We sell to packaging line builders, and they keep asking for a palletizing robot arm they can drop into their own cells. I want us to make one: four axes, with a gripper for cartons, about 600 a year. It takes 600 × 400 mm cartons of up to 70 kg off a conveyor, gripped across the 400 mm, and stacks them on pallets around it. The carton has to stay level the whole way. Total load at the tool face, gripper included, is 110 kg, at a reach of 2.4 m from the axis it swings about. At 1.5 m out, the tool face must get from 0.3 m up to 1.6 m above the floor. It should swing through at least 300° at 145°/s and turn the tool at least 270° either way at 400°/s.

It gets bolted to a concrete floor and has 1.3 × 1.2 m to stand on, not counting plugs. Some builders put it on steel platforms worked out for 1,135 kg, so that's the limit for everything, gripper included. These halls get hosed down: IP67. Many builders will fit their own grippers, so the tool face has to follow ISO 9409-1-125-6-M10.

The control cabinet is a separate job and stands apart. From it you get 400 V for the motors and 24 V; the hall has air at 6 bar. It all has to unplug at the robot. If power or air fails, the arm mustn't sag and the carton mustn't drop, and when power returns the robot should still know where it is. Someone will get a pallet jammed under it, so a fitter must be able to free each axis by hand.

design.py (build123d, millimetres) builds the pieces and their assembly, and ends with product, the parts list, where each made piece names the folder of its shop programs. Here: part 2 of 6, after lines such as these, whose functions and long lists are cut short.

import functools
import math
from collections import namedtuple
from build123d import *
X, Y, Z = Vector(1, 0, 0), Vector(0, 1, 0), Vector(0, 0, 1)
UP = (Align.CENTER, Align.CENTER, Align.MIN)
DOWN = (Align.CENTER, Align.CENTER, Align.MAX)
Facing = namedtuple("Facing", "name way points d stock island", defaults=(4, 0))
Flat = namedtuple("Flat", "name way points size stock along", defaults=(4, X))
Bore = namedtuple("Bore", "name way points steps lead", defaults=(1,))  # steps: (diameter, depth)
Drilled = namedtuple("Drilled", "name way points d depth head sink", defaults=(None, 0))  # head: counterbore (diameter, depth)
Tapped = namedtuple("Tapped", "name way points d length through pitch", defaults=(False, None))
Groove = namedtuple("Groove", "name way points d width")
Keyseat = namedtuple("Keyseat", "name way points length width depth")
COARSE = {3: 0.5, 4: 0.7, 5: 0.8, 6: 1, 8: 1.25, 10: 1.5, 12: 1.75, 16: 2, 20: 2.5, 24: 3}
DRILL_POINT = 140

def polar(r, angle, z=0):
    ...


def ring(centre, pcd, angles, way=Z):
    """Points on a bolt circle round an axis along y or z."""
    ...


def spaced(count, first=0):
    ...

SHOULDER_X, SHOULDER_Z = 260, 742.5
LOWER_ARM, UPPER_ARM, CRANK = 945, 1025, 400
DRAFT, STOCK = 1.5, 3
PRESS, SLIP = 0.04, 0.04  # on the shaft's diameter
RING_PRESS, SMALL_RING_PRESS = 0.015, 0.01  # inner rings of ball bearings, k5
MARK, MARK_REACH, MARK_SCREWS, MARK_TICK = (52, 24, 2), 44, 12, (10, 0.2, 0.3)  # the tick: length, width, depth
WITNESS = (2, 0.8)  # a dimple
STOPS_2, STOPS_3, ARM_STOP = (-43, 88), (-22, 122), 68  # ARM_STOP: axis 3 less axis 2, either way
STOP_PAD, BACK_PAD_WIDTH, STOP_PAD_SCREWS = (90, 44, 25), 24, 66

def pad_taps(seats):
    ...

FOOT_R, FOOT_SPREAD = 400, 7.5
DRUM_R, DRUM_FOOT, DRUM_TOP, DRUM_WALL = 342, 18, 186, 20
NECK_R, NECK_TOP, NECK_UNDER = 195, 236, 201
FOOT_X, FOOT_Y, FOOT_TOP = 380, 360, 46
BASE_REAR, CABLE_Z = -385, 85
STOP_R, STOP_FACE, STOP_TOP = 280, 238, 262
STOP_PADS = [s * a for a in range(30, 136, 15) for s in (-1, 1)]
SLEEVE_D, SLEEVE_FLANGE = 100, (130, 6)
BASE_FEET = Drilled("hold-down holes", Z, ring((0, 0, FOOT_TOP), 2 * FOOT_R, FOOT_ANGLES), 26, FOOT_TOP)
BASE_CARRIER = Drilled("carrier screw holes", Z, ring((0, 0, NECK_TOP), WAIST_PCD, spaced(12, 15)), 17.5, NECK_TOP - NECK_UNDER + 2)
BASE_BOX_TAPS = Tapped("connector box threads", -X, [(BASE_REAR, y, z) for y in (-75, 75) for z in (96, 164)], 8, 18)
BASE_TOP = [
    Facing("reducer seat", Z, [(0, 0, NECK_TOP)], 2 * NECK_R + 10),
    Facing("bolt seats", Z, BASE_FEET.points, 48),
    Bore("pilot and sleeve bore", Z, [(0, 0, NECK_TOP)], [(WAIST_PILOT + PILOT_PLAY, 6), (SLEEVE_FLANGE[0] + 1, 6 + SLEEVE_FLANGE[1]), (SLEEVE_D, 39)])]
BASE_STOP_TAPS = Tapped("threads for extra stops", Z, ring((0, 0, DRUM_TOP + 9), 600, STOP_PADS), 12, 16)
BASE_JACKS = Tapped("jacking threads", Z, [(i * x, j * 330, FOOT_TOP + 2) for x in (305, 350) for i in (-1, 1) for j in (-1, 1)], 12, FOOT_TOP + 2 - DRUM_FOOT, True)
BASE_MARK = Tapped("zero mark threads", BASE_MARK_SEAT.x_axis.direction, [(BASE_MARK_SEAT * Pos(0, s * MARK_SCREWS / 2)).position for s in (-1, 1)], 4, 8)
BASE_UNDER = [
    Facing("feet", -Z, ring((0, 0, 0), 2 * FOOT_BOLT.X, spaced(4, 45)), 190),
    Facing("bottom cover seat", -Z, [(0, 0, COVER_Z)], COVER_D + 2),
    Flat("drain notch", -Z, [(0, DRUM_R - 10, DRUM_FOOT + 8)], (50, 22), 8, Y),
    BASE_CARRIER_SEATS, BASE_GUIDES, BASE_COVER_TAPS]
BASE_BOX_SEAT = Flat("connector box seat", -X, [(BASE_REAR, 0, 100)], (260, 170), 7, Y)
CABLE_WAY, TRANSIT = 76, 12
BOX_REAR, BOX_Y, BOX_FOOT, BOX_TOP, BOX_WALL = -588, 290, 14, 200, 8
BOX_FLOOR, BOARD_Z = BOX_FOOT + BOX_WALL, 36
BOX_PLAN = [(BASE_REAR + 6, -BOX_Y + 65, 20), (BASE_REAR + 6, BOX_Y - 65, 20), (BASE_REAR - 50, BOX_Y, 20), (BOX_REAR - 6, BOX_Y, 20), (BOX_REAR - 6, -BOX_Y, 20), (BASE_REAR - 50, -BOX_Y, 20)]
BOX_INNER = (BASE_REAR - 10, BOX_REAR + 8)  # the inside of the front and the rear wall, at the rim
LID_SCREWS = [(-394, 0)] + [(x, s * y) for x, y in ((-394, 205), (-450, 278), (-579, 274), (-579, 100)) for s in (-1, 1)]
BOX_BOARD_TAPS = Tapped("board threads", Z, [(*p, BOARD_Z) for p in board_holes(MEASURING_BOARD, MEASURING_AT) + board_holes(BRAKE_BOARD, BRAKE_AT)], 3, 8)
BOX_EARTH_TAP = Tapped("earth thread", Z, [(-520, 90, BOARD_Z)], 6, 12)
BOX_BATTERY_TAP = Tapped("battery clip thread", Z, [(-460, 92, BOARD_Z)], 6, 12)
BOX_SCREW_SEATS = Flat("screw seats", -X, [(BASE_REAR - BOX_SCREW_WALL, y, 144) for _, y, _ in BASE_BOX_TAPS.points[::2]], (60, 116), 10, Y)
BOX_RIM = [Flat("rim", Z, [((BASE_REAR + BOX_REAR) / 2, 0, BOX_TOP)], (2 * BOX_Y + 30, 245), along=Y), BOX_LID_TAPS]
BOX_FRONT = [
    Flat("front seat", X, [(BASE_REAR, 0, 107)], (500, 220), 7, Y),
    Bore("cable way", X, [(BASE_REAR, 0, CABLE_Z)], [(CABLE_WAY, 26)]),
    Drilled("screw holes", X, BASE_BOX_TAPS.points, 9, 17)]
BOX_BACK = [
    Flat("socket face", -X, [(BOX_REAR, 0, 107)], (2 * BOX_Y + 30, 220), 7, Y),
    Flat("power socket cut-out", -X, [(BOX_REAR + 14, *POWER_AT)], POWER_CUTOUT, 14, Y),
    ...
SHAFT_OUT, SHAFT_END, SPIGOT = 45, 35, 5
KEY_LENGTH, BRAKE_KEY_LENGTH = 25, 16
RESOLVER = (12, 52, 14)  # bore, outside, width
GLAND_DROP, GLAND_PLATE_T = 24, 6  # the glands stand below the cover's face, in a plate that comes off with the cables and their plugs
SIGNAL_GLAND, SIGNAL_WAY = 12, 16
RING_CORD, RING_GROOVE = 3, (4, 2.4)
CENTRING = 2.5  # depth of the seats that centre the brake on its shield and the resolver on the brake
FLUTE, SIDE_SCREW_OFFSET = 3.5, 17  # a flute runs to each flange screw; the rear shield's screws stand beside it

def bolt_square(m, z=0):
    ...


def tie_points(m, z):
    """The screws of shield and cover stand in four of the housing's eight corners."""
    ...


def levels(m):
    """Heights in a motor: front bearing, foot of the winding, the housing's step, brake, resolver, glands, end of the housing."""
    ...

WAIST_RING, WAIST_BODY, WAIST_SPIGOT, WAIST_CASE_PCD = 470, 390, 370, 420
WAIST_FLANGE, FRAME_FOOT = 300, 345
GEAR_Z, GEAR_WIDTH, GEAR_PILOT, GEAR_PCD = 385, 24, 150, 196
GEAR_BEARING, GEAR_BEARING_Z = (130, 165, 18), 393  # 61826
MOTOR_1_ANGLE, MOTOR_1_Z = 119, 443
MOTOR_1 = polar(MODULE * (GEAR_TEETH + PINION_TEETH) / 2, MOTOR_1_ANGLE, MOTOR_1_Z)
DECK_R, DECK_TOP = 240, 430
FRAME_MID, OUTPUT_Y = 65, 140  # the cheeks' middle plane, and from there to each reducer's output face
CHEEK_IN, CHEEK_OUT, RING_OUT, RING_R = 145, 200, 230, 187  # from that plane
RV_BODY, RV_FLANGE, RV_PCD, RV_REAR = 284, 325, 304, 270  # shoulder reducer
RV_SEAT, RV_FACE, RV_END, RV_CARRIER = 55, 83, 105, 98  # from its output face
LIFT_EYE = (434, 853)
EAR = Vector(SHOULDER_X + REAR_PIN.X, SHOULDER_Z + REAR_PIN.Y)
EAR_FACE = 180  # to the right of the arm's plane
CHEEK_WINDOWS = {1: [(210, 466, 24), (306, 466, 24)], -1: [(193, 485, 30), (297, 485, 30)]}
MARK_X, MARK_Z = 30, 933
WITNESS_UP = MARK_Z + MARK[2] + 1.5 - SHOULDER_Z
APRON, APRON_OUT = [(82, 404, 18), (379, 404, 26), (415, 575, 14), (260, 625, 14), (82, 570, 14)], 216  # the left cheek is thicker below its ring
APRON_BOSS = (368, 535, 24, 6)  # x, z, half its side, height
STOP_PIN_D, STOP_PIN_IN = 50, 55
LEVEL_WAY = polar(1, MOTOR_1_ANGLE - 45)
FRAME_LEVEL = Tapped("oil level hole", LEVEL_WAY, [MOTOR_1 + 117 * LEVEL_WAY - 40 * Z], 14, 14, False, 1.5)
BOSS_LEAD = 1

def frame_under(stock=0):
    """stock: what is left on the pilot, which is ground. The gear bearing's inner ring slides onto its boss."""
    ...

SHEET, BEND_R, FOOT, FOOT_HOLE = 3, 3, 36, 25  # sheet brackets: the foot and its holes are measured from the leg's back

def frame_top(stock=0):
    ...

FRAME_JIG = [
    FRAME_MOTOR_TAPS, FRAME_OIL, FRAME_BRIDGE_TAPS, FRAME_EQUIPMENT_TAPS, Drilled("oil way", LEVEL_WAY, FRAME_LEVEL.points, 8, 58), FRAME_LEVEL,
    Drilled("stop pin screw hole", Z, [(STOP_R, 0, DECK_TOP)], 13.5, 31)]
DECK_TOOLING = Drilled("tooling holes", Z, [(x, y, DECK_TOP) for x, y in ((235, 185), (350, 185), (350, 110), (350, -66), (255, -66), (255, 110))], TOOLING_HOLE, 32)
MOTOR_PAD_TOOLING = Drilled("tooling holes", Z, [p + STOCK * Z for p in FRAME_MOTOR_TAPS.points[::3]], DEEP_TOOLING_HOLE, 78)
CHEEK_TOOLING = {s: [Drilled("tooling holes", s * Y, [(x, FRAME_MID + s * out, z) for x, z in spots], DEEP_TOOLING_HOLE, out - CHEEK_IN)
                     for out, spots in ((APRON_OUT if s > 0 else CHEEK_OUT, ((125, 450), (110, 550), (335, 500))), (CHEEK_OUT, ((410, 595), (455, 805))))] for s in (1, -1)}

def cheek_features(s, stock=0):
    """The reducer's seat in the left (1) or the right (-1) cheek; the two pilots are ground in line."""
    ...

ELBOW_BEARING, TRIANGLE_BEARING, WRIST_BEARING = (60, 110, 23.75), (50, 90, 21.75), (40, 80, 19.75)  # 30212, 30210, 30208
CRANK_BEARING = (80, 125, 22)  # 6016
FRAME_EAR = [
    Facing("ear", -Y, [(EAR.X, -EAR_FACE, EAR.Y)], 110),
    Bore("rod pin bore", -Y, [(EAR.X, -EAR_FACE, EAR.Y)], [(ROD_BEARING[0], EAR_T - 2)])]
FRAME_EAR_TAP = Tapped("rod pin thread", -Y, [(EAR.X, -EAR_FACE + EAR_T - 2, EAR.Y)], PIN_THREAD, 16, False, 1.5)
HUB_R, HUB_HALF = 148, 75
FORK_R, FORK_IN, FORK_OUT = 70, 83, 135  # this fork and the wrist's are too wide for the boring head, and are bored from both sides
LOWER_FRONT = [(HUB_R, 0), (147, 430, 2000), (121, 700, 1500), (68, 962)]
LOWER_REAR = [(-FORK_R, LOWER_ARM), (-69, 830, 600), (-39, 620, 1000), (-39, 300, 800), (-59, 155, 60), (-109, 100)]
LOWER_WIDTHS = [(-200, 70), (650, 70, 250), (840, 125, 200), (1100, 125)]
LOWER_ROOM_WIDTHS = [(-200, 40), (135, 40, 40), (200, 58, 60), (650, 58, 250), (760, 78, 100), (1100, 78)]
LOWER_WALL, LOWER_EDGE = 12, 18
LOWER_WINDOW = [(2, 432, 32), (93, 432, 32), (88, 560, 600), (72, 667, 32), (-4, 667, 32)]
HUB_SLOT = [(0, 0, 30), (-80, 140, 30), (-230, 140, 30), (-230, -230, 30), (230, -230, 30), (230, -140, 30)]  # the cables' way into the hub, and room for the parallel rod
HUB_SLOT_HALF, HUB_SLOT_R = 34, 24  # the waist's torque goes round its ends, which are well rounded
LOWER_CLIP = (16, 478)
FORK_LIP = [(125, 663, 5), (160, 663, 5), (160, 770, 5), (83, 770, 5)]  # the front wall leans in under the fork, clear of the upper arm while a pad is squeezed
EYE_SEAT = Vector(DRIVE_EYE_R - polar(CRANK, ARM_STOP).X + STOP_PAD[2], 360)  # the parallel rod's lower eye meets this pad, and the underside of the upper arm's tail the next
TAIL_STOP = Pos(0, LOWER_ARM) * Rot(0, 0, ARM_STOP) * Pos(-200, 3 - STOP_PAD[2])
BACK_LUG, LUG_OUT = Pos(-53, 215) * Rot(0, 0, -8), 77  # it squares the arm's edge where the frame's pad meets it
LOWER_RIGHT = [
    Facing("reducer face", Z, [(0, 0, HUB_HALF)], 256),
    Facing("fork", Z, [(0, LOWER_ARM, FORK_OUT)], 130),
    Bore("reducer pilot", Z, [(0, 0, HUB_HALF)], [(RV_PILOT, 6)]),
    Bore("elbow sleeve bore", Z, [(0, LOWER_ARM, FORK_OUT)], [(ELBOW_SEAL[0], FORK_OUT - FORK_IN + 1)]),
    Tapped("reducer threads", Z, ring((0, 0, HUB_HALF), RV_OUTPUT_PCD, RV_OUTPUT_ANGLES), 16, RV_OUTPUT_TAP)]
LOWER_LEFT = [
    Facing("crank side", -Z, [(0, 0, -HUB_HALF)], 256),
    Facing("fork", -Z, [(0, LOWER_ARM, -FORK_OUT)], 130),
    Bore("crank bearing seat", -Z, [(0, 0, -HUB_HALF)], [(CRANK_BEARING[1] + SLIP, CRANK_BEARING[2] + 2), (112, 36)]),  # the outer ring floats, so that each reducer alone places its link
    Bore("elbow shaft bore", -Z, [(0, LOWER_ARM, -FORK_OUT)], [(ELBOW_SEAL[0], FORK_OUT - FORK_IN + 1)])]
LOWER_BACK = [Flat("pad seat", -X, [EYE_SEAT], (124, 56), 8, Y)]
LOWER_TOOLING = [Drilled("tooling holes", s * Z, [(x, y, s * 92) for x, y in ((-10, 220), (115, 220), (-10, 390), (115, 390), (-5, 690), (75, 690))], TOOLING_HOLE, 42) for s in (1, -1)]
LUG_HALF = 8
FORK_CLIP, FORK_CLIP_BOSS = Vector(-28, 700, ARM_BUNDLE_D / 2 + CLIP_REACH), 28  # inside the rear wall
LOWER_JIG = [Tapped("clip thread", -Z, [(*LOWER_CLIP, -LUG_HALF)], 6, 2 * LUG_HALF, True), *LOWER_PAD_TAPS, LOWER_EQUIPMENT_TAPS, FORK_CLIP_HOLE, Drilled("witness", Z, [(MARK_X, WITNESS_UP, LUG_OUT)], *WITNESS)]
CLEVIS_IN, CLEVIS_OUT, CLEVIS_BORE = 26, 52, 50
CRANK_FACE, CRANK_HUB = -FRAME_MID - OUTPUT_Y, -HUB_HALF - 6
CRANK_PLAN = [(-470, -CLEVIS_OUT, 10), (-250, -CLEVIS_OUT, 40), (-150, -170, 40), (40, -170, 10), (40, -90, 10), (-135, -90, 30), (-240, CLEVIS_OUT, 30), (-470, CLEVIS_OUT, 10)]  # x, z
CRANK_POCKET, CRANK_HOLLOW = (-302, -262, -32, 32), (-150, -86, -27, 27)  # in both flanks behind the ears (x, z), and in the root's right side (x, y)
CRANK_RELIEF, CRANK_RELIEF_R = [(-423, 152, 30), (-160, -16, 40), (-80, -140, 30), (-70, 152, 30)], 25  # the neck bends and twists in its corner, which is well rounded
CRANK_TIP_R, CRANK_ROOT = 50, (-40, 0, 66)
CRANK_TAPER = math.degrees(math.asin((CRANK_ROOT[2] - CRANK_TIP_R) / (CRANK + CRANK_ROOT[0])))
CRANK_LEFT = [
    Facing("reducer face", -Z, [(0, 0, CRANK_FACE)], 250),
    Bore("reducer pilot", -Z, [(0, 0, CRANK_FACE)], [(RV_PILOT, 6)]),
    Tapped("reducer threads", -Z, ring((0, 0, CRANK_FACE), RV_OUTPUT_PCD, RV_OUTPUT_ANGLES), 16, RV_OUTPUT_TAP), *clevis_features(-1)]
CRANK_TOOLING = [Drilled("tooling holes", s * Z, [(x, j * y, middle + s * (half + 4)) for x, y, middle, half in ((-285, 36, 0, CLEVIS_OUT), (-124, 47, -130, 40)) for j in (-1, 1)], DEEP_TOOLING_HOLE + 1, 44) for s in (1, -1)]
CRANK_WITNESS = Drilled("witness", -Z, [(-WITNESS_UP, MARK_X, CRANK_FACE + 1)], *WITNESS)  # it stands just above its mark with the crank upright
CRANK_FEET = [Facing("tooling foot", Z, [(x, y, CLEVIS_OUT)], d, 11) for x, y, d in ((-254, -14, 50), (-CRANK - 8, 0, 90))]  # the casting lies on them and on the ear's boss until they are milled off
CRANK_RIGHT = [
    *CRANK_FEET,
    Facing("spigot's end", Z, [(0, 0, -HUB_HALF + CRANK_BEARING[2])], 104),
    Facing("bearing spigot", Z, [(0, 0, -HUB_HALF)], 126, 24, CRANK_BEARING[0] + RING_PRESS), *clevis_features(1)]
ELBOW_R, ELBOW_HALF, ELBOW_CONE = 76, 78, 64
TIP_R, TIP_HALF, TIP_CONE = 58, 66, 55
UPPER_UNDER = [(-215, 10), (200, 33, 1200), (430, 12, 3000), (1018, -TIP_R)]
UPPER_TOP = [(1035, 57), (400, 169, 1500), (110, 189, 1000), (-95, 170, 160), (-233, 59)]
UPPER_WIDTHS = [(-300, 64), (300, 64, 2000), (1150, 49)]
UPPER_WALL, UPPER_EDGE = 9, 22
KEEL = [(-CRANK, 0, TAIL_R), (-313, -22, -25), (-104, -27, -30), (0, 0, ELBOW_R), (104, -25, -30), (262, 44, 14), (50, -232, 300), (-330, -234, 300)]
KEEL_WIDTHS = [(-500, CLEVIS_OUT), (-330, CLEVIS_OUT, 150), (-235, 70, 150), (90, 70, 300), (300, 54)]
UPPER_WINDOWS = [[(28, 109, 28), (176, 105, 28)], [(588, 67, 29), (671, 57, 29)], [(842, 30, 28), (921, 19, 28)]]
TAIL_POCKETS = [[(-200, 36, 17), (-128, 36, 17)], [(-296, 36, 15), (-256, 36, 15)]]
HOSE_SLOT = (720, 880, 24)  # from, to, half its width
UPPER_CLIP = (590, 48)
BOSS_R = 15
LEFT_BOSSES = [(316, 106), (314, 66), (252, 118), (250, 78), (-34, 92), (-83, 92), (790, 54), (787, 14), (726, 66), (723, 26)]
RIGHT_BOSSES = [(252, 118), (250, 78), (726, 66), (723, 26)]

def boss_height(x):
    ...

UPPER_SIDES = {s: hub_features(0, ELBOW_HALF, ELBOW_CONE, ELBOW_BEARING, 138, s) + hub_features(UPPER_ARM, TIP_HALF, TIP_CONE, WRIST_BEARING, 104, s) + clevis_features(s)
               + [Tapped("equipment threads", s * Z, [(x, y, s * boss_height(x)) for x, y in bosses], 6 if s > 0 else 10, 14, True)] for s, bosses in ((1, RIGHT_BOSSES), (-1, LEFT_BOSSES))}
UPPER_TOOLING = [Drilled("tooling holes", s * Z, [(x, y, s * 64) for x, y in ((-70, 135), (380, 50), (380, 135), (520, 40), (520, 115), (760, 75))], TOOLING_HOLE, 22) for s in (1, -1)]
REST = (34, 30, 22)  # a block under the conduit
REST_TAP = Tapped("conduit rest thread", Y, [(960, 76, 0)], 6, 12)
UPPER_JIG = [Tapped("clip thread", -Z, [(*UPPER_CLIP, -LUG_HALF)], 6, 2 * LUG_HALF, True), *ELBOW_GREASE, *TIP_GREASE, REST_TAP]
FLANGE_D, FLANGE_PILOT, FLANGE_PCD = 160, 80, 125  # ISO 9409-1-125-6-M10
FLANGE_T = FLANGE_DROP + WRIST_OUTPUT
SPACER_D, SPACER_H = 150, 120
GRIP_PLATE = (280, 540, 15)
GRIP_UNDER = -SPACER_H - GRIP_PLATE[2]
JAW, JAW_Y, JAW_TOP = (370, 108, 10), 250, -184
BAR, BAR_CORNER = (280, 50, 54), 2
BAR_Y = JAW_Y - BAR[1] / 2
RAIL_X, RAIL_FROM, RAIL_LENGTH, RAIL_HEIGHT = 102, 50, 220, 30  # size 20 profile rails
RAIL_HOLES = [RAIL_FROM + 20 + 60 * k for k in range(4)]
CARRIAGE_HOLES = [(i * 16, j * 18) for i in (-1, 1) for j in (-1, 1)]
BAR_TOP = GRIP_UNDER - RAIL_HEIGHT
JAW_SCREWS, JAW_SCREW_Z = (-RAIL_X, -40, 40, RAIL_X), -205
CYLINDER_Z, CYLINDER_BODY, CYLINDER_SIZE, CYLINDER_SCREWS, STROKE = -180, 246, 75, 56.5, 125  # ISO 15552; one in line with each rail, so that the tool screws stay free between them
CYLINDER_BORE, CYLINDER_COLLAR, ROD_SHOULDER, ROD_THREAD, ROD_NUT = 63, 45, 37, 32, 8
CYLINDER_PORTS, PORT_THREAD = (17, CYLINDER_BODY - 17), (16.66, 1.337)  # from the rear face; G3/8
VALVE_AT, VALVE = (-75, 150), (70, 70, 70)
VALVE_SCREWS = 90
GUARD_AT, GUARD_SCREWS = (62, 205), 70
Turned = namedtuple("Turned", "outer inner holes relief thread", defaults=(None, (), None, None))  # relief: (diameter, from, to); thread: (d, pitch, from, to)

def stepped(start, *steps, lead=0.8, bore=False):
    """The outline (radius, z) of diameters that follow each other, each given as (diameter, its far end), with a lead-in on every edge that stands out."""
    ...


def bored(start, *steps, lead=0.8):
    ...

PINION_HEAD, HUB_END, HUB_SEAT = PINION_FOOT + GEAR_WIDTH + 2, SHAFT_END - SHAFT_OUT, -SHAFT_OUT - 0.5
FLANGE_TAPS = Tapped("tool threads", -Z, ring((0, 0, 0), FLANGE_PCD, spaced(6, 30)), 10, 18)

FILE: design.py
FLANGE_CORES = Drilled("tap holes", -Z, FLANGE_TAPS.points, 8.5, FLANGE_T)
FLANGE_DOWEL = Drilled("dowel hole", -Z, [(FLANGE_PCD / 2, 0, 0)], 10, 14)
FLANGE_WITNESS = Drilled("witness", X, [(FLANGE_D / 2 - 1.5, 0, FLANGE_T - 3)], *WITNESS)  # it stands under the one on the reducer's case
FLANGE_GAUGE_SEAT = Facing("gauge seat", -Y, [(0, 3 - FLANGE_D / 2, 19)], 25)
SPACER = Turned(stepped(-SPACER_H - 6, (FLANGE_PILOT - SLIP, -SPACER_H), (SPACER_D, 0), (FLANGE_PILOT - SLIP, 6)), bored(-SPACER_H - 6, (66, 6)))
SPACER_HOLES = Drilled("screw holes", Z, FLANGE_TAPS.points, 11, SPACER_H)
SPACER_DOWEL = Drilled("dowel hole", Z, FLANGE_DOWEL.points, 10, 12)


def stack_ends(m):
    """Where the laminations begin and end."""
    z = levels(m)
    return z.stator + m.coil, z.step - 3 - m.coil


def motor_shaft(m):
    z, (low, _) = levels(m), stack_ends(m)
    seat = m.front[0] + 10
    outline = stepped(-SHAFT_OUT, (m.end - 0.02, HUB_END), (m.front[0] + SMALL_RING_PRESS, z.bearing + m.front[2]), (m.front[0] + 7, low - 8), (seat + 6, low), (seat + PRESS, z.step - 4), (m.rear[0] + 6, z.step),
                      (m.rear[0] + SMALL_RING_PRESS, z.brake), (m.end - 0.02, z.resolver), (RESOLVER[0] - SLIP, z.resolver + RESOLVER[2]), lead=0.5)
    return Turned(outline, holes=[Tapped("gear screw thread", -Z, [(0, 0, -SHAFT_OUT)], 8 if m.end > 20 else 5, 18)])


def keyseats(m):
    return [Keyseat("gear keyseat", X, [(m.end / 2, 0, HUB_END - SHAFT_END / 2)], KEY_LENGTH, m.key[0], m.key[2]),
            Keyseat("brake keyseat", X, [(m.end / 2, 0, levels(m).brake + m.brake[1] / 2)], BRAKE_KEY_LENGTH, m.key[0], m.key[2])]


def keyway_depth(m):
    """From the axis to the floor of a hub's keyway, DIN 6885."""
    return m.end / 2 + m.key[1] - m.key[2] + 0.3


def rear_shield(m):
    back = m.rear[2] + 4
    return Turned(stepped(0, (m.chamber - 2 * SLIP, back + CENTRING)), bored(0, (m.rear[1] + SLIP / 2, m.rear[2] + 0.3), (m.rear[1] - 8, back), (m.brake[0], back + CENTRING), lead=0.5))


def side_holes(m):
    """Four screws through the housing hold the rear shield: they take the brake's torque, and join the housing to the earth post."""
    z = levels(m).step + m.rear[2] / 2 + 3
    return [Drilled("side screw hole", polar(1, a), [polar(m.diagonal / 2, a, z) + polar(SIDE_SCREW_OFFSET, a + s * 90)], 5.5, 15, sink=11.2) for a, s in zip(spaced(4, 45), (-1, 1, -1, 1))]


def side_taps(m):
    return [Tapped("side screw thread", f.way, [f.points[0] - f.way * (m.diagonal - m.chamber) / 2 - levels(m).step * Z], 5, 17) for f in side_holes(m)]


def brake_taps(m):
    return Tapped("brake threads", Z, ring((0, 0, m.rear[2] + 4), m.brake[0] - 12, spaced(3, 90)), 5, 11)


EARTH_ANGLE, EARTH_POST = -10, 40


def beside_brake(m, angle, z):
    return polar((m.brake[0] + m.chamber) / 4, angle, z)


def earth_tap(m):
    return Tapped("earth thread", Z, [beside_brake(m, EARTH_ANGLE, m.rear[2] + 4 + CENTRING)], 4, 9)


POST_WIDTH = 22  # the stator's lead channel


def lead_notch(m):
    return Flat("notch for the stator's leads", Z, [(0, m.brake[0] / 2 + 22, -0.5)], (POST_WIDTH + 14, 44), m.rear[2] + 5 + CENTRING)


def shield_front(m):
    """The flange side of a front shield."""
    return [Facing("O-ring groove", -Z, [(0, 0, RING_GROOVE[1])], m.pilot + 5 + 2 * RING_GROOVE[0], RING_GROOVE[1], m.pilot + 5),
            Drilled("flange holes", -Z, bolt_square(m), m.screw * 9 / 8, m.flange),
            Drilled("housing screw holes", -Z, tie_points(m, 0), 5.5, m.flange, (10, m.flange - 10))]


def shield_seats(m):
    """What is turned on a front shield: pilot and spigot, and the seats of seal and bearing."""
    top = m.flange + SPIGOT
    return Turned(stepped(-SPIGOT, (m.pilot - SLIP, m.flange / 2), (m.spigot - SLIP, top), lead=0.5), bored(-SPIGOT, (m.seal[1], top - m.front[2]), (m.front[1] + SLIP, top)))


def housing_bore(m):
    z = levels(m)
    return bored(m.flange, (m.spigot, z.stator - 2), (m.stator, z.step), (m.chamber, z.top))


def plate_screws(m):
    return [(i * m.entry.screws[0] / 2, j * m.entry.screws[1] / 2) for i in (-1, 1) for j in (-1, 1)]


def plug_ways(m):
    return [(m.entry.x, m.entry.way), (-m.entry.x, SIGNAL_WAY)]


def housing_taps(m):
    z, wall = levels(m), (m.size - m.chamber) / 2 + 6
    return [Tapped("shield threads", -Z, tie_points(m, m.flange), 5, 12), Tapped("cover threads", Z, tie_points(m, z.top), 5, 14),
            Tapped("gland plate threads", -Y, [(x, -m.size / 2, z.gland + y) for x, y in plate_screws(m)], m.entry.screw, m.entry.thread),
            *[Drilled("plug way", -Y, [(x, -m.size / 2, z.gland)], d, wall) for x, d in plug_ways(m)], *side_holes(m)]


def plate_features(m):
    return [Tapped("power gland thread", Z, [(m.entry.x, 0, GLAND_PLATE_T)], m.entry.gland, GLAND_PLATE_T, True, 1.5),
            Tapped("signal gland thread", Z, [(-m.entry.x, 0, GLAND_PLATE_T)], SIGNAL_GLAND, GLAND_PLATE_T, True, 1.5),
            Drilled("screw holes", Z, [(*p, GLAND_PLATE_T) for p in plate_screws(m)], m.entry.screw + 0.5, GLAND_PLATE_T)]


def cover_features(m):
    return [Facing("label recess", Z, [(0, 0, m.cover - 0.5)], m.rotor, 0.5), Drilled("screw holes", Z, tie_points(m, m.cover), 5.5, m.cover, sink=11.2)]


def octagon(m, r=6):
    a, b = m.size / 2, m.diagonal / math.sqrt(2) - m.size / 2
    return [(a, -b, r), (a, b, r), (b, a, r), (-b, a, r), (-a, b, r), (-a, -b, r), (-b, -a, r), (b, -a, r)]


def fluted(m):
    """The outline of a housing's extrusion: the octagon, with a flute in each of its short sides."""
    gap = (m.pcd - m.diagonal) / 2
    half = math.sqrt((gap + FLUTE + 2.2) ** 2 - (gap + 2) ** 2)
    lips = [polar(m.diagonal / 2 - 2, a) + polar(s * half, a + 90) for a in spaced(4, 45) for s in (-1, 1)]
    circles = rounded(octagon(m)) + [(p.X, p.Y, 2) for p in lips] + [(p.X, p.Y, -gap - FLUTE) for p in bolt_square(m)]
    return sorted(circles, key=lambda c: math.atan2(c[1], c[0]))


# ---------------------------------------------------------------- Gripper plate and bars
RAIL_TAPS = Tapped("rail threads", Z, [(s * RAIL_X, y, -SPACER_H) for s in (-1, 1) for y in RAIL_HOLES], 5, GRIP_PLATE[2], True)
VALVE_TAPS = Tapped("valve threads", Z, [(VALVE_AT[0], VALVE_AT[1] + s * VALVE_SCREWS / 2, -SPACER_H) for s in (-1, 1)], 6, GRIP_PLATE[2], True)
GUARD_TAPS = Tapped("guard threads", Z, [(GUARD_AT[0] + s * GUARD_SCREWS / 2, GUARD_AT[1] - FOOT_HOLE, -SPACER_H) for s in (-1, 1)], 6, GRIP_PLATE[2], True)
FIXED_BAR_TAPS = Tapped("plate threads", Z, [(x, -BAR_Y, GRIP_UNDER) for x in JAW_SCREWS], 8, 18)
GRIP_FEATURES = [
    Bore("pilot", Z, [(0, 0, -SPACER_H)], [(FLANGE_PILOT, GRIP_PLATE[2])]),
    Drilled("tool screw holes", Z, [p - SPACER_H * Z for p in FLANGE_TAPS.points], 11, GRIP_PLATE[2]),
    Drilled("holes for the fittings", Z, [(s * RAIL_X, BAR[1] - JAW_Y + y, -SPACER_H) for s in (-1, 1) for y in CYLINDER_PORTS], 24, GRIP_PLATE[2]),
    Drilled("bar screw holes", Z, [(x, y, -SPACER_H) for x, y, _ in FIXED_BAR_TAPS.points], 9, GRIP_PLATE[2]), RAIL_TAPS, VALVE_TAPS, GUARD_TAPS]
JAW_TAPS = {s: Tapped("jaw threads", s * Y, [(x, s * JAW_Y, JAW_SCREW_Z) for x in JAW_SCREWS], 8, 18) for s in (-1, 1)}
CYLINDER_HOLES = Drilled("cylinder screw holes", -Y, [(s * RAIL_X + i * CYLINDER_SCREWS / 2, -JAW_Y, CYLINDER_Z + j * CYLINDER_SCREWS / 2) for s in (-1, 1) for i in (-1, 1) for j in (-1, 1)], 9, BAR[1], (14, 22))
CYLINDER_SEAT = Bore("seats of the cylinders' collars", Y, [(s * RAIL_X, BAR[1] - JAW_Y, CYLINDER_Z) for s in (-1, 1)], [(CYLINDER_COLLAR, 5)], 0.5)
CARRIAGE_SCREW_HOLES = Drilled("carriage screw holes", -Z, [(s * RAIL_X + x, BAR_Y + y, BAR_TOP - BAR[2]) for s in (-1, 1) for x, y in CARRIAGE_HOLES], 5.5, BAR[2], (10, BAR[2] - 29))
ROD_TAP = Tapped("piston rod threads", -Y, [(s * RAIL_X, JAW_Y - BAR[1], CYLINDER_Z) for s in (-1, 1)], 16, 27, False, 1.5)


# ---------------------------------------------------------------- Outlines and cast bodies
def bends(points):
    """The circles that round the inner corners (x, y, radius) of a chain; a hollow has a negative radius."""
    circles = []
    for a, b, c in zip(points, points[1:], points[2:]):
        corner = Vector(*b[:2])
        back, on = (Vector(*a[:2]) - corner).normalized(), (Vector(*c[:2]) - corner).normalized()
        centre = corner + (back + on).normalized() * b[2] / math.sin(math.radians(back.get_angle(on)) / 2)
        circles.append((centre.X, centre.Y, math.copysign(b[2], on.cross(back).Z)))
    return circles


def rounded(corners):
    """The circles of a closed polygon with rounded corners, counter-clockwise."""
    area = sum(a[0] * b[1] - a[1] * b[0] for a, b in zip(corners, corners[1:] + corners[:1]))
    corners = corners if area > 0 else corners[::-1]
    return bends([corners[-1], *corners, corners[0]])


def oblong(x0, x1, y0, y1, r):
    return rounded([(x0, y0, r), (x1, y0, r), (x1, y1, r), (x0, y1, r)])


def neck(eye, toward, half, r, side):
    """The hollow of radius r between an eye and the right (1) or left (-1) flank of a shank that leaves it."""
    way = (Vector(*toward[:2]) - Vector(*eye[:2])).normalized()
    centre = Vector(*eye[:2]) + way * math.sqrt((eye[2] + r + 1) ** 2 - (half + r) ** 2) + way.cross(Z) * side * (half + r)
    return centre.X, centre.Y, -r


def belt(circles, inset=0):
    """A sketch whose outline runs counter-clockwise round circles (x, y, radius), tangent to each."""
    circles = [(Vector(x, y), r - inset) for x, y, r in circles]
    with BuildSketch() as sketch:
        if len(circles) == 1:
            with Locations(circles[0][0]):
                Circle(circles[0][1])
        else:
            spans = []
            for (a, ra), (b, rb) in zip(circles, circles[1:] + circles[:1]):
                out = (b - a).normalized().rotate(Axis.Z, -math.degrees(math.acos((ra - rb) / (b - a).length)))
                spans.append((a + out * ra, b + out * rb))
            with BuildLine():
                for (start, end), (following, _) in zip(spans, spans[1:] + spans[:1]):
                    Line(start, end)
                    TangentArc(end, following, tangent=end - start)
            make_face()
    face = sketch.sketch.face()
    return face if face.normal_at().Z > 0 else -face


def pad(circles, height, edge=0, plane=Plane.XY, draft=DRAFT, inset=0):
    """A drafted body that stands on a plane, with its top edge rounded."""
    with BuildPart() as body:
        loft([belt(circles, inset), Pos(0, 0, height) * belt(circles, inset + height * math.tan(math.radians(draft)))], ruled=True)
        if edge:
            fillet(body.faces().sort_by(Axis.Z)[-1].edges(), edge)
    return body.part.moved(plane.location)


def slab(circles, half, edge=0, plane=Plane.XY, draft=DRAFT, inset=0):
    """A body drafted both ways from its parting plane."""
    with BuildPart() as body:
        add(pad(circles, half, edge, draft=draft, inset=inset))
        mirror(about=Plane.XY)
    return body.part.moved(plane.location)


def sculpted(circles, widths, edge, along=X, inset=0):
    """A link: its side outline, drafted both ways from z = 0, cut to the half widths (place, half width, blend) along it, edges rounded."""
    with BuildPart() as body:
        add(pad(circles, max(w[1] for w in widths) + 2, inset=inset))
        corners = [(widths[0][0], -20, 2), (widths[-1][0], -20, 2), *[(*w, 2)[:3] for w in widths[::-1]]]
        extrude(Plane(origin=(0, 0, 0), x_dir=along, z_dir=along.cross(Z)) * belt(rounded(corners)), 600, both=True, mode=Mode.INTERSECT)
        flanks = [f for f in body.faces() if abs(f.normal_at().Z) < 0.1]
        top = [e for f in body.faces() if f.normal_at().Z > 0.5 for e in f.edges()]
        fillet([e for e in top if any(e in f.edges() for f in flanks)], edge)
        mirror(about=Plane.XY)
    return body.part


def recess(circles, floor, side, edge=4, reach=30, draft=4):
    """A drafted pocket in a link's right (1) or left (-1) side, down to z = floor, where it has the given outline."""
    return slab(circles, reach, edge, Plane.XY.offset(floor + side * reach), draft, -reach * math.tan(math.radians(draft)))


def cast_hole(x, y, d, half, plane=Plane.XY):
    """A hole that the sand leaves, narrowest at the parting."""
    with BuildPart() as hole:
        with Locations((x, y)):
            Cone(d / 2 - half * math.tan(math.radians(2)), d / 2, half, align=UP)
        mirror(about=Plane.XY)
    return hole.part.moved(plane.location)


def section(profile):
    """The half section (radius, z) of a turned piece."""
    with BuildSketch(Plane.XZ) as sketch:
        with BuildLine():
            Polyline(*profile, close=True)
        make_face()
    return sketch.sketch


def pitch_of(tapped):
    return tapped.pitch or COARSE[tapped.d]


def cutter(f):
    """What one machined feature takes away, with z along its way."""
    point = lambda d: d / 2 / math.tan(math.radians(DRILL_POINT / 2))
    with BuildPart() as tool:
        if isinstance(f, Facing):
            revolve(section([(f.island / 2, 0), (f.d / 2, 0), (f.d / 2, f.stock), (f.island / 2, f.stock)]), Axis.Z)
        elif isinstance(f, Flat):
            with BuildSketch():
                RectangleRounded(*f.size, 10)
            extrude(amount=f.stock)
        elif isinstance(f, Keyseat):
            with BuildSketch():
                SlotOverall(f.length, f.width)
            extrude(amount=-f.depth)
        elif isinstance(f, Groove):
            Cylinder(f.d / 2, f.width, align=DOWN)
        elif isinstance(f, Bore):
            for d, depth in f.steps:
                Cylinder(d / 2, depth, align=DOWN)
            if f.lead:
                Cone(f.steps[0][0] / 2, f.steps[0][0] / 2 + f.lead, f.lead, align=DOWN)
        elif isinstance(f, Drilled):
            Cylinder(f.d / 2, f.depth, align=DOWN)
            with Locations((0, 0, -f.depth)):
                Cone(0, f.d / 2, point(f.d), align=DOWN)
            if f.head:
                Cylinder(f.head[0] / 2, f.head[1], align=DOWN)
            if f.sink:
                Cone(0, f.sink / 2, f.sink / 2, align=DOWN)
        else:
            Cylinder(f.d / 2, f.length, align=DOWN)
            if not f.through:
                core, depth = f.d - pitch_of(f), f.length + 3 * pitch_of(f)
                revolve(section([(0, 0), (core / 2, 0), (core / 2, -depth), (0, -depth - point(core))]), Axis.Z)
    return tool.part


def machine(*features):
    """Cuts machined features into the part that is being built."""
    tools = []
    for f in features:
        along = f.along if isinstance(f, Flat) else Z if isinstance(f, Keyseat) else None
        tool = cutter(f)
        tools += [tool.moved(Plane(origin=p, x_dir=along, z_dir=f.way).location) for p in f.points]
    if tools:
        add(tools, mode=Mode.SUBTRACT)


def threads(*features):
    return [{"male": False, "d": f.d, "pitch": pitch_of(f), "from": list(Vector(p)), "to": list(Vector(p) - f.way * f.length)} for f in features if isinstance(f, Tapped) for p in f.points]


def male(d, pitch, start, end):
    return [{"male": True, "d": d, "pitch": pitch, "from": [0, 0, start], "to": [0, 0, end]}]


# ---------------------------------------------------------------- Base
def base_foot(top_x):
    """A corner foot: a bolting shelf between two gussets."""
    with BuildPart() as foot:
        low = rounded([(185, 185, 12), (FOOT_X, 185, 14), (FOOT_X, FOOT_Y, 24), (185, FOOT_Y, 14)])
        high = rounded([(186, 187, 12), (top_x, 189, 14), (top_x, 326, 24), (189, 326, 14)])
        shelf = belt(low, (FOOT_TOP - DRUM_FOOT) * math.tan(math.radians(DRAFT)))
        loft([Pos(0, 0, DRUM_FOOT) * belt(low), Pos(0, 0, FOOT_TOP) * shelf, Pos(0, 0, DRUM_TOP - 2) * belt(high)], ruled=True)
        fillet(foot.faces().sort_by(Axis.Z)[-1].edges(), 9)
        add(recess(rounded([(204, 450, 12), (204, 292, 22), (292, 204, 22), (450, 204, 12), (450, 450, 12)]), FOOT_TOP + 2, 1, 5, 150, 1.5), mode=Mode.SUBTRACT)
        root = pad(rounded([(262, 197, 7), (285, 132, 7), (314, 197, 7)]), DRUM_TOP - DRUM_FOOT - 14, 2, Plane.XY.offset(DRUM_FOOT))  # where a gusset meets the drum
        add([root, root.mirror(Plane(origin=(0, 0, 0), z_dir=X - Y))])
        sole = [(*tuple(polar(FOOT_R, 45 + s * FOOT_SPREAD))[:2], 38) for s in (-1, 1)]
        add(pad(sole, DRUM_FOOT + STOCK, draft=3).mirror(Plane.XY.offset(DRUM_FOOT / 2)))
    return foot.part


@functools.cache
def base_body():
    floor = Plane.XY.offset(DRUM_FOOT)
    with BuildPart() as body:
        add(pad([(0, 0, DRUM_R)], DRUM_TOP - DRUM_FOOT, 16, floor))
        add(pad([(0, 0, NECK_R + 2)], NECK_TOP + STOCK - DRUM_TOP, plane=Plane.XY.offset(DRUM_TOP)))
        fillet([e for e in body.edges().filter_by(GeomType.CIRCLE) if abs(e.radius - NECK_R - 2) < 0.1], 12)
        for foot in (base_foot(318), base_foot(FOOT_X - 5).mirror(Plane.YZ)):
            add([foot, foot.mirror(Plane.XZ)])
        add(pad(oblong(BASE_REAR - 5.5, -290, -110, 110, 14), DRUM_TOP - DRUM_FOOT - 3, 6, floor, 1.1))  # seat of the connector box
        top = Plane.XY.offset(DRUM_TOP - 6)
        rib = pad(oblong(232, 324, -21, 21, 6), 15, 2, top, 5)
        add([rib.rotate(Axis.Z, a) for a in STOP_PADS])
        add(pad(rounded([(-332, -52, 14), (-STOP_FACE, -38, 14), (-STOP_FACE, 38, 14), (-332, 52, 14)]), STOP_TOP - DRUM_TOP + 6, 5, top))  # waist stop
        add(pad(oblong(-372, -322, 70, 104, 6), 30, 2, Plane.XY.offset(DRUM_TOP - 12)))  # boss for the rating plate
    return body.part


@functools.cache
def base_room():
    """The hollow under the drum, with eight ribs"""
    with BuildPart() as room:
        add(pad([(0, 0, DRUM_R - DRUM_WALL)], DRUM_TOP - DRUM_WALL - DRUM_FOOT, 16, Plane.XY.offset(DRUM_FOOT)))
        add(pad([(0, 0, NECK_R - 22)], 49, 8, Plane.XY.offset(NECK_UNDER - 51)))
        rib = slab(rounded([(180, 190, 5), (180, 150, 20), (305, 70, 30), (305, 0, 5), (350, 0, 5), (350, 190, 5)]), 10, 3, Plane.XZ)
        add([rib.rotate(Axis.Z, a) for a in spaced(8, 22.5)], mode=Mode.SUBTRACT)
        add(pad(rounded([(-312, -30, 12), (-258, -22, 12), (-258, 22, 12), (-312, 30, 12)]), 100, 8, Plane.XY.offset(STOP_TOP - 120)))  # inside the waist stop
        extrude(Plane.YZ.offset(-300) * belt([(0, CABLE_Z, CABLE_WAY / 2)]), -140)
        add(pad([(0, 0, SLEEVE_D / 2 - 4)], 90, plane=Plane.XY.offset(NECK_UNDER - 10)))
    return room.part


def make_base():
    with BuildPart() as base:
        add(base_body())
        add(base_room(), mode=Mode.SUBTRACT)
        machine(*BASE_UNDER, *BASE_TOP, BASE_CARRIER, BASE_BOX_SEAT, BASE_BOX_TAPS, BASE_FEET, BASE_STOP_TAPS, BASE_JACKS, BASE_MARK)
    return base.part


@functools.cache
def box_halves():
    """The outside and the inside of the connector box as cast."""
    rim = BOX_TOP + STOCK
    flip = Plane.XY.offset(rim / 2)
    front, rear = BOX_INNER
    side = BOX_Y - BOX_WALL
    with BuildPart() as room:
        add(pad(rounded([(front, -side + 55, 16), (front, side - 55, 16), (front - 46, side, 16), (rear, side, 16), (rear, -side, 16), (front - 46, -side, 16)]), rim - BOX_FLOOR, 5).mirror(flip))
        for x, y in LID_SCREWS:
            add(pad([(x, y, 14)], rim - BOX_FOOT, plane=Plane.XY.offset(BOX_FOOT + 1)), mode=Mode.SUBTRACT)
        for x, y, _ in BOX_SCREW_SEATS.points:
            add(pad(oblong(x - 8, x + 20, y - 17, y + 17, 8), rim - BOX_FOOT, plane=Plane.XY.offset(BOX_FOOT + 1)), mode=Mode.SUBTRACT)
        for f in (BOX_BOARD_TAPS, BOX_EARTH_TAP, BOX_BATTERY_TAP):
            add([pad([(x, y, f.d + 2)], BOARD_Z - BOX_FOOT, plane=Plane.XY.offset(BOX_FOOT), draft=3) for x, y, _ in f.points], mode=Mode.SUBTRACT)
    return pad(rounded(BOX_PLAN), rim - BOX_FOOT, 8).mirror(flip), room.part


def make_connector_box():
    body, room = box_halves()
    with BuildPart() as box:
        add(body)
        add(room, mode=Mode.SUBTRACT)
        for feature in (*BOX_RIM, *BOX_FRONT, *BOX_BACK, BOX_BOARD_TAPS, BOX_EARTH_TAP, BOX_BATTERY_TAP, BOX_SCREW_SEATS):
            machine(feature)
    return box.part


# ---------------------------------------------------------------- Frame
def side_plane(y):
    """The frame's side view at y: x forward, z up."""
    return Plane.XZ.offset(-y)


SHOULDER = Pos(SHOULDER_X, 0, SHOULDER_Z) * Rot(90, 0, 0)
BACK_PAD = SHOULDER * Rot(0, 0, -STOPS_2[0]) * BACK_LUG * Pos(2 - STOP_PAD[2], 0, 66)  # the seat faces +x
FRONT_STOP = SHOULDER * Rot(0, 0, -STOPS_2[1]) * Pos(HUB_R + STOP_PAD[2], 130)  # the seat faces -x
CRANK_STOPS = {s: SHOULDER * Rot(0, 0, -angle) * Pos(-CRANK, 0) * Rot(0, 0, s * CRANK_TAPER) * Pos(268, s * (CRANK_TIP_R + STOP_PAD[2])) for s, angle in zip((-1, 1), STOPS_3)}  # at the crank's lower and upper flank
CRANK_PAD_Z = -129
FRAME_SEATS = [FRONT_STOP * Plane(origin=(0, 0, 0), x_dir=Z, z_dir=-X).location, *[at * Plane(origin=(0, 0, CRANK_PAD_Z), x_dir=Z, z_dir=-s * Y).location for s, at in CRANK_STOPS.items()], BACK_PAD * Plane.YZ.location]


@functools.cache
def frame_casting():
    half = (CHEEK_OUT - CHEEK_IN) / 2
    eye, crown = (*LIFT_EYE, 44), (SHOULDER_X, SHOULDER_Z, RING_R - 3)
    left = [*bends([(76, 700), (76, 398, 20), (384, 398, 30), (477, 845)]), eye, crown]
    right = [*bends([(-66, 858), (20, 680, 500), (42, 520, 400), (42, 398, 20), (384, 398, 30), (477, 845)]), eye, (SHOULDER_X, 630, 295), (EAR.X, EAR.Y, 64)]
    with BuildPart() as frame:
        add(pad([(0, 0, DECK_R)], DECK_TOP - FRAME_FOOT + STOCK, 14, Plane.XY.offset(FRAME_FOOT - STOCK)))
        extrude(side_plane(FRAME_MID) * belt(oblong(84, 378, 400, DECK_TOP, 10)), CHEEK_IN + 20, both=True)  # shelf
        add(slab(rounded([(200, FRAME_FOOT - STOCK, 12), (358, FRAME_FOOT - STOCK, 14), (380, 420, 12), (200, 420, 12)]), 55, 8, side_plane(0), 0))  # nose
        add(slab(oblong(-97, 97, -97, 97, 34), 38, 4, Plane.XY.offset(MOTOR_1_Z + STOCK - 38)).moved(Pos(MOTOR_1.X, MOTOR_1.Y) * Rot(0, 0, MOTOR_1_ANGLE)))
        add([slab(oblong(250, 345, 364, 390, 8), 8, 2, side_plane(s * 55), 5) for s in (-1, 1)], mode=Mode.SUBTRACT)  # recesses in the nose
        level = Plane(origin=FRAME_LEVEL.points[0] - 6 * LEVEL_WAY, x_dir=Z.cross(LEVEL_WAY), z_dir=LEVEL_WAY)
        add(pad(oblong(-40, 40, -28, 28, 3), 20, plane=level, draft=0).moved(Pos(0, 0, -8)), mode=Mode.SUBTRACT)
        add(pad(oblong(-19, 19, -17, 17, 6), 8, 2, level.offset(-2)))  # boss of the level plug, on a flat of the motor pad's corner
        add(slab(rounded(APRON), 18, 6, side_plane(FRAME_MID + APRON_OUT - 18)))
        x, z, side, height = APRON_BOSS
        add(slab(oblong(x - side, x + side, z - side, z + side, 5), height, 2, side_plane(FRAME_MID + APRON_OUT), 5))
        for s, outline in ((1, left), (-1, right)):
            middle = side_plane(FRAME_MID + s * (CHEEK_IN + half))
            add(slab(outline, half, 12, middle))
            add(slab([(SHOULDER_X, SHOULDER_Z, RING_R + 1)], 36, 8, side_plane(FRAME_MID + s * (RING_OUT - 36))))
            add(slab(oblong(200, 320, 880, EAR.Y + 64, 4), 22, 3, middle, 0))  # pad of the zero mark; the casting stands on these two to be milled
            add(cast_hole(*LIFT_EYE, 42, half + 1, middle), mode=Mode.SUBTRACT)
            extrude(middle * belt(CHEEK_WINDOWS[s]), half + APRON_OUT - CHEEK_OUT + 1, both=True, mode=Mode.SUBTRACT)
            fillet([e for e in frame.edges(Select.LAST) if e.bounding_box().size.Y < 1], 8)
            with Locations(Plane(origin=(SHOULDER_X, FRAME_MID + s * RING_OUT, SHOULDER_Z), z_dir=s * Y)):
                CounterBoreHole(RV_BODY / 2 - 4, RV_FLANGE / 2, RING_OUT - OUTPUT_Y - RV_SEAT - STOCK, RING_OUT - CHEEK_IN + 1)
        add(pad([(EAR.X, EAR.Y, 52)], EAR_FACE + STOCK - 125, 3, side_plane(-125), 8))  # boss of the levelling pin
        inner = side_plane(FRAME_MID - CHEEK_IN)
        for pocket in ([(-40, 846, 10), (34, 700, 10), (70, 812, 10)], [(48, 920, 6), (120, 872, 8), (160, 912, 6)]):
            add(slab(rounded(pocket), 18, 3, inner, 5), mode=Mode.SUBTRACT)
        add(slab(oblong(-20, 0, -47, 47, 4), 15, 2, Plane.XY.offset(3), 0).moved(BACK_PAD))  # seat of the back stop pad
        for y in (-26, 26):
            add(slab(rounded([(-110, 20, 2), (-8, -9, 4), (-8, 20, 2)]), 6, 0, Plane.XZ.offset(y), 0).moved(BACK_PAD))  # its ribs
        add(slab(rounded([(0, -28, 4), (0, 28, 4), (157, -24, 4), (157, -84, 4)]), STOP_PAD[0] / 2 + 5, 4, draft=0).moved(FRONT_STOP))  # post of the front stop pad
        root, tip = -FRAME_MID - CHEEK_IN - 8, CRANK_PAD_Z + STOP_PAD[0] / 2 + 2
        for s, at in CRANK_STOPS.items():  # brackets of the crank's pads
            bracket = rounded([(x, s * y, 3) for x, y in ((-25, 0), (24, 0), (55, 48), (30, 66), (-12, 38))])
            add(pad(bracket, tip - root, 2, Plane.XY.offset(root), 0).moved(at))
        chamber = GEAR_BEARING_Z + GEAR_BEARING[2] + 2
        revolve(section([(0, 300), (WAIST_SPIGOT / 2 - 4, 300), (WAIST_SPIGOT / 2 - 4, FRAME_FOOT + 18), (173, FRAME_FOOT + 18), (173, 379), (208, 379), (214, 385), (214, chamber - 6), (208, chamber),
                         (73, chamber), (70, GEAR_BEARING_Z - STOCK),
                         (SLEEVE_D / 2 - 2, GEAR_BEARING_Z - STOCK), (SLEEVE_D / 2 - 2, DECK_TOP + 1), (0, DECK_TOP + 1)]), Axis.Z, mode=Mode.SUBTRACT)  # gear chamber
        add(pad([(MOTOR_1.X, MOTOR_1.Y, 58)], 70, plane=Plane.XY.offset(GEAR_Z - 2), draft=0), mode=Mode.SUBTRACT)  # cored for the pinion, the stop pin and the rod pin
        add(pad([(STOP_R, 0, STOP_PIN_D / 2 - STOCK)], STOP_PIN_IN + 1, 5, Plane.XY.offset(FRAME_FOOT - STOCK - 1)), mode=Mode.SUBTRACT)
        add(pad([(EAR.X, EAR.Y, 34)], 45, 8, side_plane(FRAME_MID - CHEEK_IN + 1), 5), mode=Mode.SUBTRACT)
    return frame.part


MARK_SPOTS = [Vector(SHOULDER_X + MARK_X, FRAME_MID + s * (CHEEK_IN - 1 + MARK_REACH), MARK_Z) for s in (1, -1)]
FRAME_MARKS = Tapped("zero mark threads", Z, [p + s * MARK_SCREWS / 2 * X for p in MARK_SPOTS for s in (-1, 1)], 4, 8)
FRAME_MARK_SEATS = [Flat("zero mark seat", Z, [(SHOULDER_X, FRAME_MID + s * (CHEEK_IN + CHEEK_OUT) / 2, MARK_Z)], (150, 60), 18) for s in (1, -1)]
FRAME_PAD_TAPS = pad_taps(FRAME_SEATS)
FRAME_FEATURES = [*frame_under(), *frame_top(), *cheek_features(1), *cheek_features(-1), *FRAME_EAR, FRAME_EAR_TAP, *FRAME_JIG, *FRAME_MARK_SEATS, FRAME_MARKS, *FRAME_PAD_TAPS, DECK_TOOLING, MOTOR_PAD_TOOLING,
                  *CHEEK_TOOLING[1], *CHEEK_TOOLING[-1]]


def make_frame():
    with BuildPart() as frame:
        add(frame_casting())
        machine(*FRAME_FEATURES)
        boss = (GEAR_BEARING[0] - SLIP) / 2
        revolve(section([(boss - BOSS_LEAD - 1, GEAR_BEARING_Z - 1), (boss + 1, GEAR_BEARING_Z - 1), (boss + 1, GEAR_BEARING_Z + BOSS_LEAD + 1)]), Axis.Z, mode=Mode.SUBTRACT)
    return frame.part


# ---------------------------------------------------------------- Lower arm
LOWER_OUTLINE = [(0, 0, HUB_R), *bends(LOWER_FRONT), (0, LOWER_ARM, FORK_R), *bends(LOWER_REAR)]


def fork_clip_boss():
    return slab(oblong(FORK_CLIP.X - FORK_CLIP_BOSS, FORK_CLIP.X, FORK_CLIP.Y - 12, FORK_CLIP.Y + 12, 3), 30, 2, draft=0)

def tail_stop_bridge():
    """It carries the tail's pad, across the foot of the fork."""
    return slab(oblong(-40, 26, -18, 0, 3), 80, 2, draft=0).moved(TAIL_STOP)


@functools.cache
def lower_arm_body():
    with BuildPart() as body:
        add(sculpted(LOWER_OUTLINE, LOWER_WIDTHS, LOWER_EDGE, Y))
        add(slab([(0, 0, 126)], HUB_HALF + STOCK))
        add(slab([(0, LOWER_ARM, 65)], FORK_OUT + STOCK, 2))
        x, y, _ = EYE_SEAT
        add(slab(rounded([(x - 4, y - 47, 4), (-32, y - 65, 4), (-32, y + 60, 4), (x - 4, y + 47, 4)]), 23, 2))  # lug of the eye's pad; it passes between the crank's ears
        add(slab(rounded([(-47, 466, 4), (-32, 452, 4), (-32, 548, 4), (-47, 534, 4)]), 18, 2))  # equipment boss
        add(tail_stop_bridge())
        lug = oblong(0, 30, -46, 46, 4)
        add([pad(lug, LUG_OUT, 2).moved(BACK_LUG), pad(lug, 40, 2).mirror(Plane.XY).moved(BACK_LUG)])
        add(slab(oblong(MARK_X - 18, MARK_X + 50, WITNESS_UP - 14, WITNESS_UP + 40, 8), LUG_OUT, 2))  # pad of the witness
        add(fork_clip_boss())
    return body.part


@functools.cache
def lower_arm_room():
    with BuildPart() as room:
        add(sculpted(LOWER_OUTLINE, LOWER_ROOM_WIDTHS, 8, Y, LOWER_WALL))
        add(slab(rounded(FORK_LIP), FORK_IN, draft=0, inset=-LOWER_WALL), mode=Mode.SUBTRACT)
        add(slab(rounded(FORK_LIP), 66, 3, draft=0))
        add(slab(LOWER_WINDOW_PLAN, 110, draft=1.2, inset=-1.5))
        add(slab(rounded(HUB_SLOT), HUB_SLOT_HALF, HUB_SLOT_R))
        slot = [(0, 738, 200), (52, 742, 25), (FORK_IN, 790, 25), (FORK_IN, 1100, 5), (-FORK_IN, 1100, 5), (-FORK_IN, 790, 25), (-52, 742, 25)]
        extrude(Plane.ZY * belt(rounded(slot)), 200, both=True)
        add(slab([(0, 0, 52)], 110))
        add(slab([(0, LOWER_ARM, 33)], 170, draft=1.2))
        add(slab([(-40, LOWER_CLIP[1], 20), (*LOWER_CLIP, 11)], LUG_HALF, 2), mode=Mode.SUBTRACT)  # lug of the cable clip
        add([fork_clip_boss(), tail_stop_bridge()], mode=Mode.SUBTRACT)
        add(slab(oblong(-29, 29, 0, 60, 3), STOP_PAD[0] / 2 + 7, 2, draft=0).moved(TAIL_STOP))  # room for the tail's pad
    return room.part


LOWER_WINDOW_PLAN = rounded(LOWER_WINDOW)


def make_lower_arm():
    with BuildPart() as arm:
        add(lower_arm_body())
        add(lower_arm_room(), mode=Mode.SUBTRACT)
        machine(*LOWER_RIGHT, *LOWER_LEFT, *LOWER_BACK, *LOWER_JIG, *LOWER_TOOLING)
    return arm.part


# ---------------------------------------------------------------- Crank
@functools.cache
def crank_casting():
    with BuildPart() as crank:
        extrude(Pos(0, 0, -200) * belt([(-CRANK, 0, CRANK_TIP_R), CRANK_ROOT]), 300)
        extrude(Plane.XZ * belt(rounded(CRANK_PLAN)), 100, both=True, mode=Mode.INTERSECT)
        fillet([e for e in crank.edges() if len({round(f.normal_at(e @ 0.5).dot(Vector(1, 2, 3)), 3) for f in crank.faces() if e in f.edges()}) > 1], 8)
        spigot = -HUB_HALF + CRANK_BEARING[2] + STOCK
        hub = [(50, CRANK_FACE - STOCK, 1), (121, CRANK_FACE - STOCK, 2), (121, CRANK_FACE + 38, 10), (84, CRANK_FACE + 44, 12), (76, CRANK_HUB, 8), (46, CRANK_HUB, 2), (45, spigot, 1), (24, spigot, 1), (26, -110, 20), (48, -135, 20)]
        revolve(section([(0, -210), (60, -210), (60, -85), (0, -85)]), Axis.Z, mode=Mode.SUBTRACT)
        revolve(Plane.XZ * belt(rounded(hub)), Axis.Z)
        add(slab(rounded([(-500, -100, 20), (-320, -100, 20), (-320, -11, 20), (-150, 46, 10), (-150, 100, 10), (-500, 100, 20)]), CLEVIS_IN, 6, draft=0), mode=Mode.SUBTRACT)
        add(slab(rounded(CRANK_RELIEF), 77, CRANK_RELIEF_R, draft=0), mode=Mode.SUBTRACT)  # room for the lower arm as it leans back
        add(pad(oblong(-WITNESS_UP - 7, -100, MARK_X - 7, MARK_X + 7, 4), 94, 2, Plane.XY.offset(-CRANK_FACE - 95), 0).mirror(Plane.XY))  # rib of the witness
        add(pad(rounded([(-362, -34, 8), (-320, -42, 8), (-320, 26, 8), (-350, 26, 8)]), 14, 3, Plane.XY.offset(CLEVIS_OUT - 4), 5))  # boss on the right ear
        add([pad([(*foot.points[0][:2], foot.d / 2 - 5)], 24, 2, Plane.XY.offset(CLEVIS_OUT - 14), 3) for foot in CRANK_FEET])
        pocket = pad(oblong(*CRANK_POCKET, 12), 58, 6, Plane.XZ.offset(-80), 2)
        add([pocket, pocket.mirror(Plane.XZ), pad(oblong(*CRANK_HOLLOW, 12), 72, 6, Plane.XY.offset(70), 2).mirror(Plane.XY)], mode=Mode.SUBTRACT)
        add(cast_hole(-CRANK, 0, CLEVIS_BORE - 6, CLEVIS_OUT + 1), mode=Mode.SUBTRACT)
    return crank.part


def make_crank():
    with BuildPart() as crank:
        add(crank_casting())
        machine(*CRANK_LEFT, *CRANK_RIGHT, *CRANK_TOOLING, CRANK_WITNESS)
    return crank.part


# ---------------------------------------------------------------- Upper arm
@functools.cache
def upper_arm_body():
    with BuildPart() as body:
        add(sculpted([(-215, 38, 28), *bends(UPPER_UNDER), (UPPER_ARM, 0, TIP_R), *bends(UPPER_TOP)], UPPER_WIDTHS, UPPER_EDGE))
        add(sculpted(KEEL, KEEL_WIDTHS, 6))
        add(slab([(0, 0, 69)], ELBOW_HALF + STOCK))
        add(slab([(UPPER_ARM, 0, 53)], TIP_HALF + STOCK))
        add(slab(oblong(55, 115, 145, 163, 4), 67, 1.5))  # pad over the long window
        add([slab(rounded(corners), 50, 1.5) for corners in ([(-160, -1, 2), (-122, -1, 2), (-122, 12, 2), (-160, 12, 2)], [(128, 3, 2), (166, 9, 2), (166, 24, 2), (128, 24, 2)])])  # pads under the keel
        x, y, _ = REST_TAP.points[0]
        add(slab(oblong(x - 20, x + 20, y - 22, y, 3), REST[1] / 2 + 2, 1.5))  # boss of the conduit rest
        for s, bosses in ((1, RIGHT_BOSSES), (-1, LEFT_BOSSES)):
            add([slab([(x, y, BOSS_R + 2)], 6, 1.5, Plane.XY.offset(s * (boss_height(x) - 6)), 15) for x, y in bosses])
            add([recess(pocket, s * 40, s) for pocket in TAIL_POCKETS], mode=Mode.SUBTRACT)
    return body.part


@functools.cache
def upper_arm_room():
    with BuildPart() as room:
        outline = [(-150, 72, 40), *bends(UPPER_UNDER), (900, 14, 59), *bends(UPPER_TOP)]
        add(sculpted(outline, [(w[0], w[1] - UPPER_WALL, *w[2:]) for w in UPPER_WIDTHS], UPPER_EDGE - UPPER_WALL, inset=UPPER_WALL))
        add(slab(oblong(-260, 0, -20, 66, 10), 90), mode=Mode.SUBTRACT)
        add(slab(oblong(-178, 220, -130, 95, 20), CLEVIS_IN, 8))  # a slot round the hub; the cables pass in front of it
        add(slab([(0, 0, ELBOW_R - 4)], 90), mode=Mode.SUBTRACT)
        add([slab(window, 100, draft=1.2, inset=-1.2) for window in UPPER_WINDOWS])
        add(slab(oblong(-520, -305, -120, 120, 20), CLEVIS_IN, 8))  # the tail's fork
        add(slab(oblong(*HOSE_SLOT[:2], 50, 170, 22), HOSE_SLOT[2], 18))
        add([slab([(x, 0, d / 2 - 4)], 110, draft=1.2) for x, d in ((0, ELBOW_BEARING[1] - 12), (UPPER_ARM, WRIST_BEARING[1] - 12), (-CRANK, CLEVIS_BORE))])
        add(slab([(UPPER_CLIP[0], 5, 18), (*UPPER_CLIP, 11)], LUG_HALF, 2), mode=Mode.SUBTRACT)  # lug of the cable clip
    return room.part


def make_upper_arm():
    with BuildPart() as arm:
        add(upper_arm_body())
        add(upper_arm_room(), mode=Mode.SUBTRACT)
        machine(*UPPER_SIDES[1], *UPPER_SIDES[-1], *UPPER_JIG, *UPPER_TOOLING)
    return arm.part


# ---------------------------------------------------------------- Rods and triangle
def flank(path, half, r=220):
    """The bends of the right flank of a shank that follows a path."""
    return [(x, y, radius + half) for x, y, radius in bends([(*p, r) for p in path])]
